We sell spare parts to guitar repairers and players, and our range has no covered humbucker pickup for the bridge position of a six-string electric guitar.
We want one that hangs in an existing mounting ring and is ready to solder to the controls.

1. Volume is 30,000 a year. It is a mid-priced part: cost matters, but fit and quietness come first.
2. The outer strings are 52 mm apart and all six are evenly spaced.
3. The ring has an opening of 71 x 39.5 mm with 3 mm corners. Its two screw holes, for M2.5 screws, are 78 mm apart on the long centreline. The ring is 2 mm thick there.
4. The cavity is 90 mm long at those screws and 26 mm deep below the ring's underside.
5. The player sets the top face anywhere from 3 mm below to 5 mm above the ring's top face, from above, with a screwdriver. The setting must stay. Supply what is needed.
6. The player can also balance each string on its own, from above, over at least 3 mm. That setting must stay too.
7. Resistance is 7.5 to 10 kilohm with both coils in series.
8. Mains hum must cancel, and all metal within the player's reach must be grounded. The installer must be able to silence one coil at the controls.
9. At least 250 mm of lead hangs free. A 40 N pull on it must not reach the electrical joints.
10. A hand leans on the top with 80 N, spread over the face. Nothing may bend for good.
11. It must not squeal at stage volume, and must stand sweat and 45 °C.
12. The top is satin black.
13. Mass is at most 150 g, complete with lead and mounting hardware.

**Design reasoning**

**What the ring, the strings and the hand fix**

1. Six strings over 52 mm give a pole pitch of 10.4 mm. A cover of 70 x 38.5 mm leaves 0.5 mm all round in the ring. I size for a 100 N hand, above the 80 N asked, so each foot carries 50 N. A pull on the lead must end in its jacket.

**Two coils under one cover**

2. The coils lie side by side, opposed both magnetically and electrically: string signals add and distant hum subtracts. Stacking them loses on depth. At the lowest setting the face is 1 mm below the ring's underside, and 1 + 0.6 (cover and tape) + 20 (two bobbins) + 3 (magnet) + 1 (plate) = 25.6 mm of the 26 mm cavity. Nothing is left for screws below the plate.

3. The pole rows are 18 mm apart, so two 17.8 mm bobbins fit in the cover's 37.7 mm inside width.

4. One Alnico 5 bar, 58 x 12.5 x 3 mm, lies flat between the rows. One edge touches the back poles. The other touches a steel keeper that passes the flux to the front poles. Twelve rod magnets as poles would need no bar or keeper, but cast Alnico is too brittle to thread for adjustment.

5. The front row is six M3 screws and the back row six fixed steel slugs under the closed cover. One adjustable pole per string is enough to balance it; a second row would add six holes and six settings.

**Getting 8.4 kilohm into the window**

6. Each coil has 5,000 turns of 0.06 mm wire. The mean turn is 2 x 52 + π x 10.9 = 138.2 mm, which gives 4,215 ohms a coil and 8.43 kilohm in series. At 65 % fill the winding builds 3.9 mm, and the flanges stand out 4.5 mm at the ends. Wire of 0.071 mm, about 0.08 mm over its enamel, would build 5.2 mm and give only about 6.2 kilohm.

**Settings that stay put**

7. Each pole screw forms its own thread in a plain bobbin bore (2.55 mm, widening to 2.7 mm) and, in the same pass, in a 2.65 mm hole in the baseplate. The two threads are in step and tight, and the baseplate grounds the screw. The keeper's 3.3 mm holes clear the screws. From the packed position a screw goes down 1.5 mm to its seat, level with the cover's face, and up 2.5 mm while still in the baseplate.

8. The pickup hangs on two M2.5 x 25 screws with springs between ring and feet. The feet step down, so their upper faces are 18 mm below the cover's face. The springs then work at 11 to 19 mm over the range asked. Flat ears at plate level would leave 13.6 − 5 − 2 = 6.6 mm at the top setting, against a closed spring of nearly 6 mm, and would need notches in the cover.

9. The springs are 0.6 mm wire, 6.8 mm outside, 25 mm free, with 6.75 active coils. The rate is 80,000 x 0.6⁴ / (8 x 6.2³ x 6.75) = 0.81 N/mm, so they push with about 5 to 11 N over that range.

**A plate that carries, grounds and grips**

10. The baseplate is 1 mm nickel silver. It solders well and is non-magnetic; a steel plate would bridge the magnet's poles. One millimetre holds only 2.2 turns of M2.5, so a 1 mm collar under each foot makes it 4.4.

11. Under the 100 N hand, the leg's root is 8.2 mm inboard of the screw: 50 x 8.2 / (12 x 1² / 6) = 205 MPa. Half-hard strip yields above about 230 MPa.

12. The cover is 0.4 mm nickel silver. Plastic would not screen, steel would divert the flux, and brass conducts better and so damps the treble more. Raised lips on the baseplate stand 0.15 mm inside its long walls for solder.

13. The slug bobbin's screws lie 2.4 mm outside the magnet's edge and would tip the bobbin. A 3 mm maple spacer under its outer side levels it.

14. The lead's 3.5 mm jacket runs 47 mm along a 3 mm high channel beside the keeper, where the bobbin screws squeeze it. At an estimated 1 to 2.3 N/mm and a friction of 0.6 on two faces, it holds about 55 to 130 N. Four cores bring out both ends of each coil, so either can be silenced.

**How each piece is made at 30,000 a year**

- Cover: blanked, drawn in two stages, trimmed, pierced and painted with the solder lands masked. Its 3.2 mm corners are eight thicknesses, which suits drawing.
- Baseplate: progressive die. Bend radii equal the thickness, and slots relieve the bend ends.
- Bobbins: moulded in polycarbonate with two side slides, so the flanges carry draft. Cores are cored out between poles.
- Slugs: headed from wire, knurled over the top 4 mm, nickel plated.
- Keeper: blanked from 3 mm steel, then drilled, because its 1.45 mm webs are under half the thickness. Nickel plated.
- Spacer: sawn from planed strip, with no tool to pay for.
- Springs: coiled with closed ends, plated and baked.

**Bought:** magnet, winding wire, pole screws, four 2.2 x 13 bobbin screws, height screws, four-core shielded lead, insulated wire and sleeves for the pigtails, cloth tape and wax.

**Order of assembly**

1. Wind the bobbins, solder the pigtails, tape and measure the coils. Press in the slugs.
2. Feed the lead through the baseplate's slot, lay it in its channel and solder its shield to the plate.
3. Lay down keeper, magnet and spacer, then both bobbins. Slide keeper and slugs up to the magnet.
4. Drive the bobbin screws from below, then the pole screws from above.
5. Splice the cores and tuck the joints beyond the magnet's end. Wrap the outer tape and lay the strip that seats the cover.
6. Fit the cover and tack it with solder on each long side.
7. Pot in wax at about 62 °C, wipe, set the poles and test. Pack with springs and height screws.

**Check against the brief**

| Need | Verdict |
|---|---|
| 1 Volume, cost | processes suit the volume; not costed |
| 2 Strings | met: 52 mm, 10.4 mm pitch |
| 3 Ring | met: 70 x 38.5 mm cover, M2.5 feet at 78 mm |
| 4 Cavity | met: 84 mm over the feet, under 88 mm with a spring pushed fully outward; screw tips 23 mm down |
| 5 Height | range met: 4 mm below to 6 mm above, springs at 20 to 10 mm; holding to be tested |
| 6 String balance | range met: 4 mm while grounded; holding to be tested |
| 7 Resistance | met by calculation: 8.43 kilohm |
| 8 Hum, grounding, one coil | grounding met over the 4 mm pole range, missed above it; coil switching met; hum to be tested |
| 9 Lead | length met, about 290 mm; pull to be tested |
| 10 Hand | met by calculation, 205 MPa at 100 N, with half-hard strip |
| 11 Squeal, sweat, heat | to be tested |
| 12 Finish | met: satin black paint |
| 13 Mass | about 148.5 g by estimate, 1.5 g under the limit; to be weighed |

The mass in grams: coils 36.5, cover 20, baseplate 24, magnet 16, bobbins 12, slugs 11, keeper 7, pole screws 7 and small parts 5 make 138.5. Lead and wax add about 10: about 148.5 g in all. A cover of 0.5 mm strip would add 20 x 0.1 / 0.4 = 5 g, and coils of 5,200 turns 36.5 x 200 / 5,000 = 1.5 g: about 155 g, 5 g too much. The 1.5 g left is less than the lead and wax may be out, so a potted pickup must be weighed with its hardware. The 0.4 mm cover dents more easily than one of 0.5 mm.

**Trade-offs I accept, and points still open**

- If the 80 N falls on one end, that foot takes about 70 N and its root sees 287 MPa. Half-hard strip would take a set. I accept this, as the brief spreads the load over the face.
- The springs are loose on their screws. They sit 0.6 mm from the cover but can shift 1.55 mm, so they can rub its paint. They also overhang the feet's ends by 0.4 mm.
- The cover is soldered with the stack inside and the paint on, so each tack must be short.
- Slugs are pressed in after winding, with about 1.1 mm of plastic between them and the wire.
- A pole wound up more than about 2.5 mm loses its ground. That misses need 8 and is not solved yet: the pole needs a stop at that height, or a ground contact that reaches it further up. The height screws have no lower stop.
- The jacket's grip may fall as the plastic creeps, so the 40 N pull must be tested on potted pickups that have been kept at 45 °C.

design.py (build123d, millimetres) builds the pieces and their assembly, and ends with product, the parts list, where each made piece names the folder of its shop programs. Its other words: bodies: what moves as one, the first standing still; joins: how the copies of a body hold; joints: a tree, each at 0 in the pose drawn; holds_by: the pair that keeps a setting, or hand, or load; stops: copies that meet at the end of a range; cables: drawn only; order: each copy with the way it comes from, and how far; show: about six seconds of the product at work; stands: false if it is held, hung or bolted down; mounted: what a wall, door or bench holds; comes_out: pulls right out; beside: lies by the product; part_of: the larger machine; in_place: wound, tied or threaded where it sits; yearly: how many are made in a year; spec: the ratings, loads, sizes and flows of such a product.

FILE: design.py
"""Covered humbucker pickup for the bridge position, as packed: its two height screws lie beside it in their springs."""
from math import copysign, pi

from build123d import *


# Poles: slotted screws in the front row, slugs under the cover in the back row
POLES, POLE_PITCH, ROW_Y = 6, 10.4, 9
POLE_SPAN = (POLES - 1) * POLE_PITCH
POLE_XS = [i * POLE_PITCH - POLE_SPAN / 2 for i in range(POLES)]
POLE_HEAD_D, POLE_DOME = 5, 1
POLE_HEAD_H, POLE_DOWN = 2.5, 3  # so many turns down, the head is on its seat and level with the cover's face
SLOT_W, SLOT_DEPTH, SLOT_ANGLES = 1, 1.2, (120, 0, 90, 5, 55, 105)
POLE_D, POLE_THREAD, POLE_L, POLE_TIP = 3, 0.5, 16, 0.4  # M3 x 16
# Each screw forms its own tight thread through a plain bore in the bobbin and on through a plain hole in the baseplate.
# The two threads are thus in step and without play: they keep the setting, and the baseplate grounds the screw.
POLE_PILOT = 0.85 * POLE_D  # the bobbin's bore widens downward to 0.9 d: the range for forming threads in polycarbonate
PLATE_PILOT = 2.65  # the baseplate's pierced holes widen toward the die, to a mean of 2.7: the DIN 7500-2 pilot for M3 in 1 mm sheet
SLUG_D, SLUG_L, SLUG_CHAMFER = 4.8, 13, 0.3  # they stand on the baseplate, flush with the bobbin's top
SLUG_LAND = 4  # a knurl of this length at each slug's top bites into the bore; it is drawn plain

# Cover
COVER_L, COVER_W, COVER_H = 70, 38.5, 15.4
COVER_CORNER, COVER_EDGE, COVER_HOLE = 3.2, 1.5, 5.4
COVER_T = 0.4

# Baseplate
PLATE_T, BEND_R = 1, 1
FOOT_SPAN, FOOT_W, FOOT_CORNER = 84, 12, 3
MOUNT_SPAN, MOUNT_D = 78, 2.5  # M2.5 on the centres of a standard humbucker mounting ring
COLLAR_H = 1  # collars under the feet, as high as the hole's metal gives, make 4.4 turns of thread
PLATE_L, PLATE_W, PLATE_CORNER = 68, 36, 3
LEG_DROP, RELIEF_W, RELIEF_DEPTH = 4.4, 1.2, 3.2
LIP_L, LIP_H, SOLDER_GAP = 44, 3, 0.15  # raised long edges to which the cover is soldered
LIP_Y = COVER_W / 2 - COVER_T - SOLDER_GAP
LIP_ROOT = LIP_Y - PLATE_T - BEND_R - RELIEF_W / 2
FIX_CLEAR = 2.4  # keeper and slugs are slid up to the magnet before they are clamped
LEAD_SLOT_L, LEAD_SLOT_W, LEAD_X, LEAD_Y = 7, 4, -28.5, -14.3  # the lead passes at a slant, in line with the channel beside the keeper

# Bobbins
BOBBIN_L, BOBBIN_W, BOBBIN_H, FLANGE_T, FLANGE_DRAFT = 68, 17.8, 10, 1.2, 0.1
CORE_W, CORE_ROOT, CORING_D, CORING_DEPTH, PIN_DRAFT = 7, 0.4, 3, 7.5, 1 / 100
FIX_X, PILOT_D = 2 * POLE_PITCH, 1.95
SEAT_D, SEAT_DEPTH, SLUG_FIT, FLANGE_CHAMFER = 5.3, 1.9, 0.03, 0.4
BORE_L = BOBBIN_H - SEAT_DEPTH - POLE_THREAD
WIRE_HOLE, START_X = 1.2, 30.6

# Coils: 4.2 kilohm each, 8.4 in series
TURNS, WIRE_D, TAPE_T = 5000, 0.06, 0.2
ENAMELLED_D, WINDING_FILL = 0.069, 0.65  # grade 1 wire over its enamel, and the share of the window that a winder fills with it
COIL_H = BOBBIN_H - 2 * (FLANGE_T + FLANGE_DRAFT)
COIL_BUILD = round(TURNS * pi * ENAMELLED_D**2 / 4 / WINDING_FILL / COIL_H, 1)
COIL_W = CORE_W + 2 * COIL_BUILD
COPPER_OHM_MM = 1.724e-5
COIL_OHMS = COPPER_OHM_MM * TURNS * (2 * POLE_SPAN + pi * (CORE_W + COIL_BUILD)) / (pi * WIRE_D**2 / 4)

# Magnet, with the keeper against its south edge and the slugs against its north edge
MAGNET_L, MAGNET_W, MAGNET_T = 58, 12.5, 3
MAGNET_Y = ROW_Y - SLUG_D / 2 - MAGNET_W / 2
KEEPER_W, KEEPER_HOLE, KEEPER_CORNER = 2 * (ROW_Y + MAGNET_Y - MAGNET_W / 2), 3.3, 1.5
SPACER_L, SPACER_W, SPACER_Y = 52, 4, 14

# Tape between the bobbins and the cover
SLUG_TAPE_W, SLUG_TAPE_Y = 20, 4.5

# Bought screws: thread, length, head diameter, head height, tip diameter, length of the point
HEIGHT_SCREW = (MOUNT_D, 25, 5, 2.1, 1.9, 0.3)
BOBBIN_SCREW = (2.2, 13, 4.2, 1.8, 0.4, 1.8)

# Springs, at their free length; between the guitar's ring and the feet they are squeezed to 20 to 10 mm and push with 4 to 12 N
SPRING_D, SPRING_WIRE, SPRING_L, SPRING_COILS = 6.8, 0.6, 25, 6.75

# Four-core shielded lead
LEAD_D, LEAD_CORE_D, BARE_D = 3.5, 0.9, 0.4

# Heights above the floor
PLATE_Z = COLLAR_H + LEG_DROP
MAGNET_Z = PLATE_Z + PLATE_T
BOBBIN_Z = MAGNET_Z + MAGNET_T
COIL_Z = BOBBIN_Z + FLANGE_T + FLANGE_DRAFT
BOBBIN_TOP = BOBBIN_Z + BOBBIN_H
COVER_Z = BOBBIN_TOP + TAPE_T + COVER_T - COVER_H
POLE_Z = BOBBIN_TOP - SEAT_DEPTH + POLE_DOWN * POLE_THREAD

# Where the springs lie, and the screws in them with their heads on the floor: x, y, heading
SPRINGS_AT = [(-3.9, -43.9, -1), (-4.2, -36.9, -2.5)]
SCREWS_AT, SCREW_TILT = [(-1.8, -44.7, -3), (-1.5, -37.4, -3.5)], 1.4

UP = (Align.CENTER, Align.CENTER, Align.MIN)


def cover_form(inset):
    """The cover as a solid block: its outside, or its inside when set in by the wall."""
    with BuildPart() as form:
        with BuildSketch():
            RectangleRounded(COVER_L - 2 * inset, COVER_W - 2 * inset, COVER_CORNER - inset)
        extrude(amount=COVER_H - inset)
        fillet(form.edges().group_by(Axis.Z)[-1], COVER_EDGE - inset)
    return form.part


def make_cover():
    with BuildPart() as cover:
        add(cover_form(0))
        add(cover_form(COVER_T), mode=Mode.SUBTRACT)
        with Locations([(x, -ROW_Y, COVER_H) for x in POLE_XS]):
            Hole(COVER_HOLE / 2)
    return cover.part


def make_baseplate():
    mid = PLATE_T / 2
    leg_x, foot_z, lip_y = PLATE_L / 2 - mid, mid - LEG_DROP, LIP_Y - mid
    with BuildPart() as plate:
        with BuildSketch():
            RectangleRounded(PLATE_L, PLATE_W, PLATE_CORNER)
            with GridLocations(PLATE_L, 0, 2, 1):
                Rectangle(2 * (BEND_R + PLATE_T), FOOT_W + RELIEF_W, mode=Mode.SUBTRACT)
                with GridLocations(0, FOOT_W + RELIEF_W, 1, 2):
                    SlotOverall(2 * RELIEF_DEPTH, RELIEF_W, mode=Mode.SUBTRACT)
            with GridLocations(0, PLATE_W, 1, 2):
                Rectangle(LIP_L + RELIEF_W, PLATE_W - 2 * LIP_ROOT - RELIEF_W, mode=Mode.SUBTRACT)
                with GridLocations(LIP_L + RELIEF_W, 0, 2, 1):
                    SlotOverall(PLATE_W - 2 * LIP_ROOT, RELIEF_W, rotation=90, mode=Mode.SUBTRACT)
            with Locations((LEAD_X, LEAD_Y)):
                SlotOverall(LEAD_SLOT_L, LEAD_SLOT_W, mode=Mode.SUBTRACT)
        extrude(amount=PLATE_T)
        # Stepped legs
        with BuildSketch(Plane.XZ):
            with BuildLine():
                FilletPolyline((-FOOT_SPAN / 2, foot_z), (-leg_x, foot_z), (-leg_x, mid), (leg_x, mid), (leg_x, foot_z), (FOOT_SPAN / 2, foot_z),
                               radius=BEND_R + mid)
            trace(line_width=PLATE_T)
        extrude(amount=FOOT_W / 2, both=True)
        corners = plate.edges().filter_by(Axis.Z).group_by(Axis.X)
        fillet(corners[0] + corners[-1], FOOT_CORNER)
        # Raised long edges
        with BuildSketch(Plane.YZ):
            with BuildLine():
                FilletPolyline((-lip_y, LIP_H), (-lip_y, mid), (lip_y, mid), (lip_y, LIP_H), radius=BEND_R + mid)
            trace(line_width=PLATE_T)
        extrude(amount=LIP_L / 2, both=True)
        # Tapped collars under the feet
        with Locations((0, 0, -LEG_DROP - COLLAR_H)), GridLocations(MOUNT_SPAN, 0, 2, 1):
            Cylinder((MOUNT_D + PLATE_T) / 2, COLLAR_H, align=UP)
            Hole(MOUNT_D / 2)
        # Holes for the pole screws and the bobbin screws
        with Locations([(x, -ROW_Y) for x in POLE_XS]):
            Hole(PLATE_PILOT / 2)
        with GridLocations(2 * FIX_X, 2 * ROW_Y, 2, 2):
            Hole(FIX_CLEAR / 2)
    return plate.part


def winding_window(length, width):
    """The room between a bobbin's flanges, which opens toward both long sides."""
    low, rise = FLANGE_T + FLANGE_DRAFT, FLANGE_DRAFT * width / BOBBIN_W
    with BuildPart() as window:
        with BuildSketch(Plane.YZ):
            Polygon((0, low), (width / 2, low - rise), (width / 2, low + COIL_H + rise), (0, low + COIL_H), align=None)
            mirror(about=Plane.YZ)
        extrude(amount=length / 2, both=True)
    return window.part


def spool():
    """What both bobbins share: drafted flanges, core, screw pilots, corings, and a hole for the coil's start."""
    with BuildPart() as bobbin:
        with BuildSketch():
            SlotOverall(BOBBIN_L, BOBBIN_W)
        extrude(amount=BOBBIN_H)
        chamfer(bobbin.edges().group_by(Axis.Z)[-1], FLANGE_CHAMFER)  # clears the radius inside the cover
        add(winding_window(2 * BOBBIN_L, 2 * BOBBIN_W), mode=Mode.SUBTRACT)
        with BuildSketch():
            SlotCenterToCenter(POLE_SPAN, CORE_W)
        extrude(amount=BOBBIN_H)
        fillet(bobbin.edges(Select.NEW), CORE_ROOT)
        with GridLocations(2 * FIX_X, 0, 2, 1):
            Cone(PILOT_D / 2, PILOT_D / 2 - PIN_DRAFT * BOBBIN_H, BOBBIN_H, align=UP, mode=Mode.SUBTRACT)
        with GridLocations(POLE_PITCH, 0, POLES - 3, 1):
            Cone(CORING_D / 2, CORING_D / 2 - PIN_DRAFT * CORING_DEPTH, CORING_DEPTH, align=UP, mode=Mode.SUBTRACT)
        with Locations((START_X, 0)):
            Cylinder(WIRE_HOLE / 2, BOBBIN_H / 2, align=UP, mode=Mode.SUBTRACT)
    return bobbin.part


def make_screw_bobbin():
    """Plain bores with a lead-in for the pole screws, whose heads sink into the counterbores."""
    bore_r = POLE_PILOT / 2
    with BuildPart() as bobbin:
        add(spool())
        with GridLocations(POLE_PITCH, 0, POLES, 1):
            Cone(bore_r + PIN_DRAFT * BORE_L, bore_r, BORE_L, align=UP, mode=Mode.SUBTRACT)
            with Locations((0, 0, BORE_L)):
                Cone(bore_r, POLE_D / 2, POLE_THREAD, align=UP, mode=Mode.SUBTRACT)
            with Locations((0, 0, BOBBIN_H - SEAT_DEPTH)):
                Cylinder(SEAT_D / 2, SEAT_DEPTH, align=UP, mode=Mode.SUBTRACT)
    return bobbin.part


def make_slug_bobbin():
    """Each bore tapers up to a parallel land that grips the slug."""
    bore_r, lead_in = (SLUG_D - SLUG_FIT) / 2, BOBBIN_H - SLUG_LAND
    with BuildPart() as bobbin:
        add(spool())
        with GridLocations(POLE_PITCH, 0, POLES, 1):
            Hole(bore_r)
            Cone(bore_r + PIN_DRAFT * lead_in, bore_r, lead_in, align=UP, mode=Mode.SUBTRACT)
    return bobbin.part


def make_coil():
    """The winding as one body; the potting wax in and round it is left out"""
    with BuildPart() as coil:
        with BuildSketch():
            SlotCenterToCenter(POLE_SPAN, COIL_W)
            SlotCenterToCenter(POLE_SPAN, CORE_W, mode=Mode.SUBTRACT)
        extrude(amount=COIL_H)
        fillet([edge for face in coil.faces().filter_by(Plane.XY) for edge in face.inner_wires()[0].edges()], CORE_ROOT)
    return coil.part


def make_coil_tape():
    with BuildPart() as tape:
        with BuildSketch():
            SlotCenterToCenter(POLE_SPAN, COIL_W + 2 * TAPE_T)
            SlotCenterToCenter(POLE_SPAN, COIL_W, mode=Mode.SUBTRACT)
        extrude(amount=COIL_H)
    return tape.part


def make_outer_tape():
    """One wrap round both taped coils."""
    with BuildPart() as tape:
        with BuildSketch():
            for width, mode in ((COIL_W + 4 * TAPE_T, Mode.ADD), (COIL_W + 2 * TAPE_T, Mode.SUBTRACT)):
                RectangleRounded(POLE_SPAN + width, 2 * ROW_Y + width, width / 2, mode=mode)
        extrude(amount=COIL_H)
    return tape.part


def make_slug_tape():
    """Lies over the slugs and on both bobbins: it seats the cover square and keeps it from ringing."""
    with BuildPart() as tape:
        Box(MAGNET_L, SLUG_TAPE_W, TAPE_T, align=UP)
    return tape.part


def make_magnet():
    with BuildPart() as magnet:
        Box(MAGNET_L, MAGNET_W, MAGNET_T, align=UP)
    return magnet.part


def make_keeper():
    with BuildPart() as keeper:
        with BuildSketch():
            RectangleRounded(MAGNET_L, KEEPER_W, KEEPER_CORNER)
        extrude(amount=MAGNET_T)
        with GridLocations(POLE_PITCH, 0, POLES, 1):
            Hole(KEEPER_HOLE / 2)
        with GridLocations(2 * FIX_X, 0, 2, 1):
            Hole(FIX_CLEAR / 2)
    return keeper.part


def make_spacer():
    with BuildPart() as spacer:
        Box(SPACER_L, SPACER_W, MAGNET_T, align=UP)
    return spacer.part


def make_slug():
    with BuildPart() as slug:
        Cylinder(SLUG_D / 2, SLUG_L, align=UP)
        chamfer(slug.edges().filter_by(GeomType.CIRCLE), SLUG_CHAMFER)
    return slug.part


def make_pole_screw():
    r, head_r, rim = POLE_D / 2, POLE_HEAD_D / 2, POLE_HEAD_H - POLE_DOME
    with BuildPart() as screw:
        with BuildSketch(Plane.XZ):
            with BuildLine():
                Polyline((0, POLE_HEAD_H), (0, -POLE_L), (r - POLE_TIP, -POLE_L), (r, POLE_TIP - POLE_L), (r, 0), (head_r, 0), (head_r, rim))
                TangentArc((0, POLE_HEAD_H), (head_r, rim), tangent=(1, 0))
            make_face()
        revolve(axis=Axis.Z)
        with Locations((0, 0, POLE_HEAD_H - SLOT_DEPTH)):
            Box(2 * POLE_HEAD_D, SLOT_W, SLOT_DEPTH, align=UP, mode=Mode.SUBTRACT)
    return screw.part


def pan_screw(d, length, head_d, head_h, tip_d, point):
    """A pan head screw with a cross recess."""
    floor = head_h / 4
    with BuildPart() as screw:
        with BuildSketch(Plane.XZ) as section:
            with BuildLine():
                Polyline((0, head_h), (0, -length), (tip_d / 2, -length), (d / 2, point - length), (d / 2, 0), (head_d / 2, 0), (head_d / 2, head_h / 2))
                TangentArc((0, head_h), (head_d / 2, head_h / 2), tangent=(1, 0))
            make_face()
            fillet(section.vertices().group_by(Axis.X)[-1].sort_by(Axis.Y)[-1], head_h / 2)
        revolve(axis=Axis.Z)
        for plane in (Plane.XZ, Plane.YZ):
            with BuildSketch(plane):
                Polygon((-0.2 * d, floor), (0.2 * d, floor), (0.65 * d, head_h), (-0.65 * d, head_h), align=None)
            extrude(amount=d / 8, both=True, mode=Mode.SUBTRACT)
        with Locations((0, 0, floor)):
            Cone(0.1 * d, 0.3 * d, head_h - floor, align=UP, mode=Mode.SUBTRACT)
    return screw.part


def make_height_screw():
    return pan_screw(*HEIGHT_SCREW)


def make_bobbin_screw():
    return pan_screw(*BOBBIN_SCREW)


def make_spring():
    with BuildPart() as spring:
        Cylinder(SPRING_D / 2, SPRING_L, align=UP)
        Hole(SPRING_D / 2 - SPRING_WIRE)
    return spring.part


if __name__ == "__main__":
    pole_screw, slug, coil, coil_tape = make_pole_screw(), make_slug(), make_coil(), make_coil_tape()
    bobbin_screw, height_screw, spring = make_bobbin_screw(), make_height_screw(), make_spring()
    assembly = Compound(children=[
        Pos(0, 0, PLATE_Z) * make_baseplate(),  # Baseplate-1
        Pos(0, MAGNET_Y, MAGNET_Z) * make_magnet(),  # Magnet-1
        Pos(0, -ROW_Y, MAGNET_Z) * make_keeper(),  # Keeper-1
        Pos(0, SPACER_Y, MAGNET_Z) * make_spacer(),  # Spacer-1
        Pos(0, -ROW_Y, BOBBIN_Z) * make_screw_bobbin(),  # Screw bobbin-1
        Pos(0, ROW_Y, BOBBIN_Z) * make_slug_bobbin(),  # Slug bobbin-1
        *[Pos(0, y, COIL_Z) * coil for y in (-ROW_Y, ROW_Y)],  # Coil
        *[Pos(0, y, COIL_Z) * coil_tape for y in (-ROW_Y, ROW_Y)],  # Coil tape
        Pos(0, 0, COIL_Z) * make_outer_tape(),  # Outer tape-1
        *[Pos(x, ROW_Y, BOBBIN_TOP - SLUG_L) * slug for x in POLE_XS],  # Slug
        Pos(0, SLUG_TAPE_Y, BOBBIN_TOP) * make_slug_tape(),  # Slug tape-1
        *[Pos(x, y, PLATE_Z) * Rot(X=180) * bobbin_screw for y in (-ROW_Y, ROW_Y) for x in (-FIX_X, FIX_X)],  # Bobbin screw
        *[Pos(x, -ROW_Y, POLE_Z) * Rot(Z=angle) * pole_screw for x, angle in zip(POLE_XS, SLOT_ANGLES)],  # Pole screw
        Pos(0, 0, COVER_Z) * make_cover(),  # Cover-1
        *[Pos(x, y, SPRING_D / 2) * Rot(Z=heading) * Rot(Y=-90) * spring for x, y, heading in SPRINGS_AT],  # Spring
        *[Pos(x, y, HEIGHT_SCREW[2] / 2) * Rot(Z=heading) * Rot(Y=90 - SCREW_TILT) * height_screw for x, y, heading in SCREWS_AT],  # Height screw
    ])

# Strain relief: the jacket runs along the channel beside the keeper, where the bobbin screws squeeze it from 3.5 to 3 mm
# between the baseplate and the screw bobbin; it leaves by the slot at the end away from the splices
CHANNEL_Z, UNDER_BOBBINS = MAGNET_Z + MAGNET_T / 2, BOBBIN_Z - 1
GRIPPED = [(x, LEAD_Y, CHANNEL_Z) for x in (22, -23.5, -25.5)]
# The lead lies in two laps under the baseplate, riding over its own stripped end
LOW, MID, OVER = LEAD_D / 2, (LEAD_D + LEAD_CORE_D) / 2, LEAD_D / 2 + LEAD_CORE_D
JACKET = [*GRIPPED, (LEAD_X, LEAD_Y, MAGNET_Z), (-31, -13, OVER), (-31, -6, LOW), (-30, 7, LOW), (-21, 14.5, LOW), (0, 16, LOW),
          (22, 15, LOW), (30.5, 8, LOW), (30.5, -4, LOW), (32.3, -10, LOW), (29, -13, LOW), (21, -15.5, LOW), (9, -19, MID), (-6, -18, OVER),
          (-16, -15, MID), (-FIX_X, -ROW_Y, LOW), (-20, 2, LOW), (-10, 10.5, LOW), (12, 10.5, LOW), (23, 3, LOW), (16, -4, LOW), (4, 2, LOW),
          (-5, 4.5, LOW), (-10, 1, LOW)]


def to_jacket(lane):
    """Along the room beyond the magnet's end, which lies open until the cover is on and takes the splices"""
    return [(lane, LEAD_Y + 3, UNDER_BOBBINS), (MAGNET_L / 2 - 1, LEAD_Y, UNDER_BOBBINS)]


def from_start(row, lane):
    """From the inside of a coil; the pigtail ends in the flange's hole, and takes no room from the winding"""
    return [(START_X, row, COIL_Z), (START_X, row, BOBBIN_Z - 0.5), (lane, row - 1, UNDER_BOBBINS), *to_jacket(lane)]


def from_finish(row, lane):
    """From the outside of a coil, down the gap between the bobbins' round ends"""
    leaves = Vector(POLE_SPAN / 2, row, COIL_Z + COIL_H / 2) + Vector(COIL_W / 2, 0).rotate(Axis.Z, -copysign(45, row))
    y = copysign(2, row)
    return [leaves, (32.5, y, COIL_Z + 1), (32.5, y, BOBBIN_Z), (lane, y - 2, UNDER_BOBBINS), *to_jacket(lane)]


# Each core: colour, way from its coil, free end. Green is the signal, red and white the series link, black the ground.
CORES = [("#0f8a82 plastic", from_start(-ROW_Y, 30), [(-12, -4), (-11, -10), (-7.5, -18), (-7.8, -23), (-9.4, -26.2)]),
         ("white plastic", from_finish(ROW_Y, 33), [(-11, -4), (-10, -10), (-6.6, -18), (-6.5, -22.5), (-5.8, -25.4)]),
         ("#b8145a plastic", from_finish(-ROW_Y, 32), [(-10, -4), (-9, -10), (-5.7, -18), (-5.5, -22), (-5, -25)]),
         ("black plastic", from_start(ROW_Y, 31), [(-8.5, -4), (-7.5, -10), (-3.8, -18), (-3.7, -23), (-4.6, -26.2)])]
SHIELD_LAND = (30, -16, MAGNET_Z + BARE_D / 2)  # the shield is soldered to the baseplate's free corner
SHIELD_END = [(-9.2, -4), (-8.2, -10), (-4.7, -18), (-4.5, -23), (-4.8, -26.2)]
# Tinned ends: the signal, red twisted with white, and black twisted with the shield
TIPS = [(BARE_D, [(-9.4, -26.2), (-10.7, -26.7), (-11.2, -27.8)]),
        (LEAD_CORE_D, [(-5.4, -25.2), (-4.7, -26.8), (-4.1, -28.5)]),
        (LEAD_CORE_D, [(-4.7, -26.2), (-5.8, -27.6), (-6.6, -29.2)])]
NUMBERS = range(1, POLES + 1)


def cable(d, finish, points):
    """A smooth run through the points."""
    path = [Vector(p) for p in points]
    legs = [(after - before).normalized() for before, after in zip(path, path[1:])]
    ways = [(before + after).normalized() for before, after in zip([legs[0], *legs], [*legs, legs[-1]])]
    return {"d": d, "finish": finish, "through": [["pickup", p, way] for p, way in zip(path, ways)]}


def on_floor(points):
    return [(x, y, LEAD_CORE_D / 2) for x, y in points]


def wound(bobbin, n):
    return [{"put": [bobbin]}, {"put": [f"Coil-{n}"], "in_place": "wound"}, {"put": [f"Coil tape-{n}"], "in_place": "wound"}]


def set_poles(*turns):
    return {"move": {f"pole {n}": 360 * t for n, t in zip(NUMBERS, turns)}, "seconds": 2}


product = {
    "name": "Covered humbucker pickup",
    "yearly": 30000,

    "pieces": {
        "Cover": {"folder": "cover", "material": "nickel silver", "finish": "#1c1c21 paint"},
        "Baseplate": {"folder": "baseplate", "material": "nickel silver", "finish": "nickel silver"},
        "Screw bobbin": {"folder": "screw_bobbin", "material": "PC", "finish": "black plastic"},
        "Slug bobbin": {"folder": "slug_bobbin", "material": "PC", "finish": "black plastic"},
        "Slug": {"folder": "slug", "material": "cold-heading steel C10C", "finish": "nickel"},
        "Keeper": {"folder": "keeper", "material": "steel DC01", "finish": "nickel"},
        "Spacer": {"folder": "spacer", "material": "maple", "finish": "maple"},
        "Spring": {"folder": "spring", "material": "spring steel", "finish": "nickel"},
        "Magnet": {"bought": f"Alnico 5 bar magnet {MAGNET_L} x {MAGNET_W} x {MAGNET_T}, magnetised across its width",
                   "material": "alnico", "finish": "steel", "grams": 16},
        # Only the wire is bought: the maker winds it on the bobbin on a coil winder
        "Coil": {"bought": f"enamelled copper wire {WIRE_D} mm, wound on its bobbin: {TURNS} turns, {COIL_OHMS:.0f} ohms",
                 "material": "copper", "finish": "copper", "grams": 18.25},
        "Coil tape": {"bought": "adhesive cloth tape, one wrap", "material": "fabric", "finish": "black fabric"},
        "Outer tape": {"bought": "adhesive cloth tape, one long wrap", "material": "fabric", "finish": "black fabric"},
        "Slug tape": {"bought": "adhesive cloth tape, cut strip", "material": "fabric", "finish": "black fabric"},
        "Pole screw": {"bought": f"slotted fillister head screw M{POLE_D}x{POLE_L}, thread-forming, case-hardened low-carbon steel, as sold for pickup poles",
                       "material": "steel", "finish": "blackened steel",
                       "threads": [{"male": True, "d": POLE_D, "pitch": -POLE_THREAD, "from": [0, 0, 0], "to": [0, 0, -POLE_L]}]},
        "Bobbin screw": {"bought": "TAPPING 2.2x13", "material": "brass", "finish": "brass"},
        "Height screw": {"bought": "ISO7045 M2.5x25", "finish": "blackened steel"},
    },
    "bodies": {"pickup": ["Baseplate-1"], **{f"pole {n}": [f"Pole screw-{n}"] for n in NUMBERS}},
    "joins": [
        # Not a whole seam: one short tack of soft solder from below on each long side, which also grounds the cover
        ["Cover-1", "Baseplate-1", "solder"],
        *[[f"Slug-{n}", "Slug bobbin-1", "press"] for n in NUMBERS],
        ["Magnet-1", "Keeper-1", "magnet"],  # it also clings to the slugs, and the bobbin screws clamp it
        ["Coil-1", "Screw bobbin-1", "linked"],
        ["Coil-2", "Slug bobbin-1", "linked"],
        *[[f"Coil tape-{n}", other, "glue"] for n in (1, 2) for other in (f"Coil-{n}", "Outer tape-1")],  # the tapes' own adhesive
        *[["Slug tape-1", bobbin, "glue"] for bobbin in ("Slug bobbin-1", "Screw bobbin-1")],
    ],
    # A pole screw goes down to its seat, or up until it is off its thread; for the first 2.5 mm up it stays in the baseplate
    "joints": [{"name": f"pole {n}", "type": "screw", "on": "pickup", "moves": f"pole {n}", "at": [x, -ROW_Y, POLE_Z], "axis": [0, 0, 1],
                "pitch": POLE_THREAD, "range": [-360 * POLE_DOWN, 360 * POLE_L / POLE_THREAD], "comes_out": True,
                "holds_by": [f"Pole screw-{n}", "Screw bobbin-1"]}
               for n, x in zip(NUMBERS, POLE_XS)],
    "stops": [{"joint": f"pole {n}", "at": -360 * POLE_DOWN, "between": [f"Pole screw-{n}", "Screw bobbin-1"]} for n in NUMBERS],
    "cables": [
        cable(LEAD_D, "black plastic", JACKET),  # PVC; cores and shield run inside it, all on its centre line
        *[cable(LEAD_CORE_D, finish, inside + JACKET + on_floor(end)) for finish, inside, end in CORES],
        cable(BARE_D, "tin", [SHIELD_LAND, (26, LEAD_Y - 1, CHANNEL_Z), *JACKET, *on_floor(SHIELD_END)]),
        *[cable(d, "tin", on_floor(tip)) for d, tip in TIPS],
    ],
    # The lead is laid in and its shield soldered before the stack, the cores are spliced before the outer tape,
    # and wax potting follows the cover
    "order": [
        {"group": "screw coil", "steps": wound("Screw bobbin-1", 1)},
        {"group": "slug coil", "steps": [*wound("Slug bobbin-1", 2), {"put": [f"Slug-{n}" for n in NUMBERS], "from": [0, 0, -1], "travel": 15}]},
        {"put": ["Baseplate-1"]},
        *[{"put": [piece], "from": [0, 0, 1], "travel": 15} for piece in ("Keeper-1", "Magnet-1", "Spacer-1", "@screw coil", "@slug coil")],
        {"put": [f"Bobbin screw-{n}" for n in range(1, 5)], "from": [0, 0, -1], "travel": 15},
        {"put": [f"Pole screw-{n}" for n in NUMBERS], "from": [0, 0, 1], "travel": 20},
        {"put": ["Outer tape-1"], "in_place": "wound"},
        {"put": ["Slug tape-1"], "from": [0, 0, 1], "travel": 10},
        {"put": ["Cover-1"], "from": [0, 0, 1], "travel": 20},
        *[{"put": [f"Spring-{n}"], "from": [0, 0, 1], "travel": 10} for n in (1, 2)],
        *[{"put": [f"Height screw-{n}"], "from": Vector(1, 0, 0).rotate(Axis.Z, heading), "travel": 30} for n, (x, y, heading) in enumerate(SCREWS_AT, 1)],
    ],
    "show": [set_poles(1, 3, 5, 5, 3, 1), set_poles(-3, -3, 5, 5, 3, 17), set_poles(0, 0, 0, 0, 0, 0)],
    "spec": {"size": [FOOT_SPAN, None, 21.5], "mates": [["Baseplate-1", f"M{MOUNT_D}"], ["Baseplate-1", f"holes {MOUNT_SPAN}"]],
             "loads": [{"on": "Cover-1", "newtons": 100, "way": [0, 0, -1]},  # a hand leaning on it
                       {"on": "Screw bobbin-1", "newtons": 110, "way": [0, 0, 1], "at": [0, LEAD_Y, BOBBIN_Z]}]},  # the squeezed jacket
    # In use it hangs by its feet on the sprung height screws from the guitar's ring, with 10 mm of travel; the ring is no part
    # of the product, so that setting has no joint
    "stands": False, "mounted": ["Baseplate-1"], "part_of": "electric guitar",
    "beside": ["Spring-1", "Spring-2", "Height screw-1", "Height screw-2"],
}
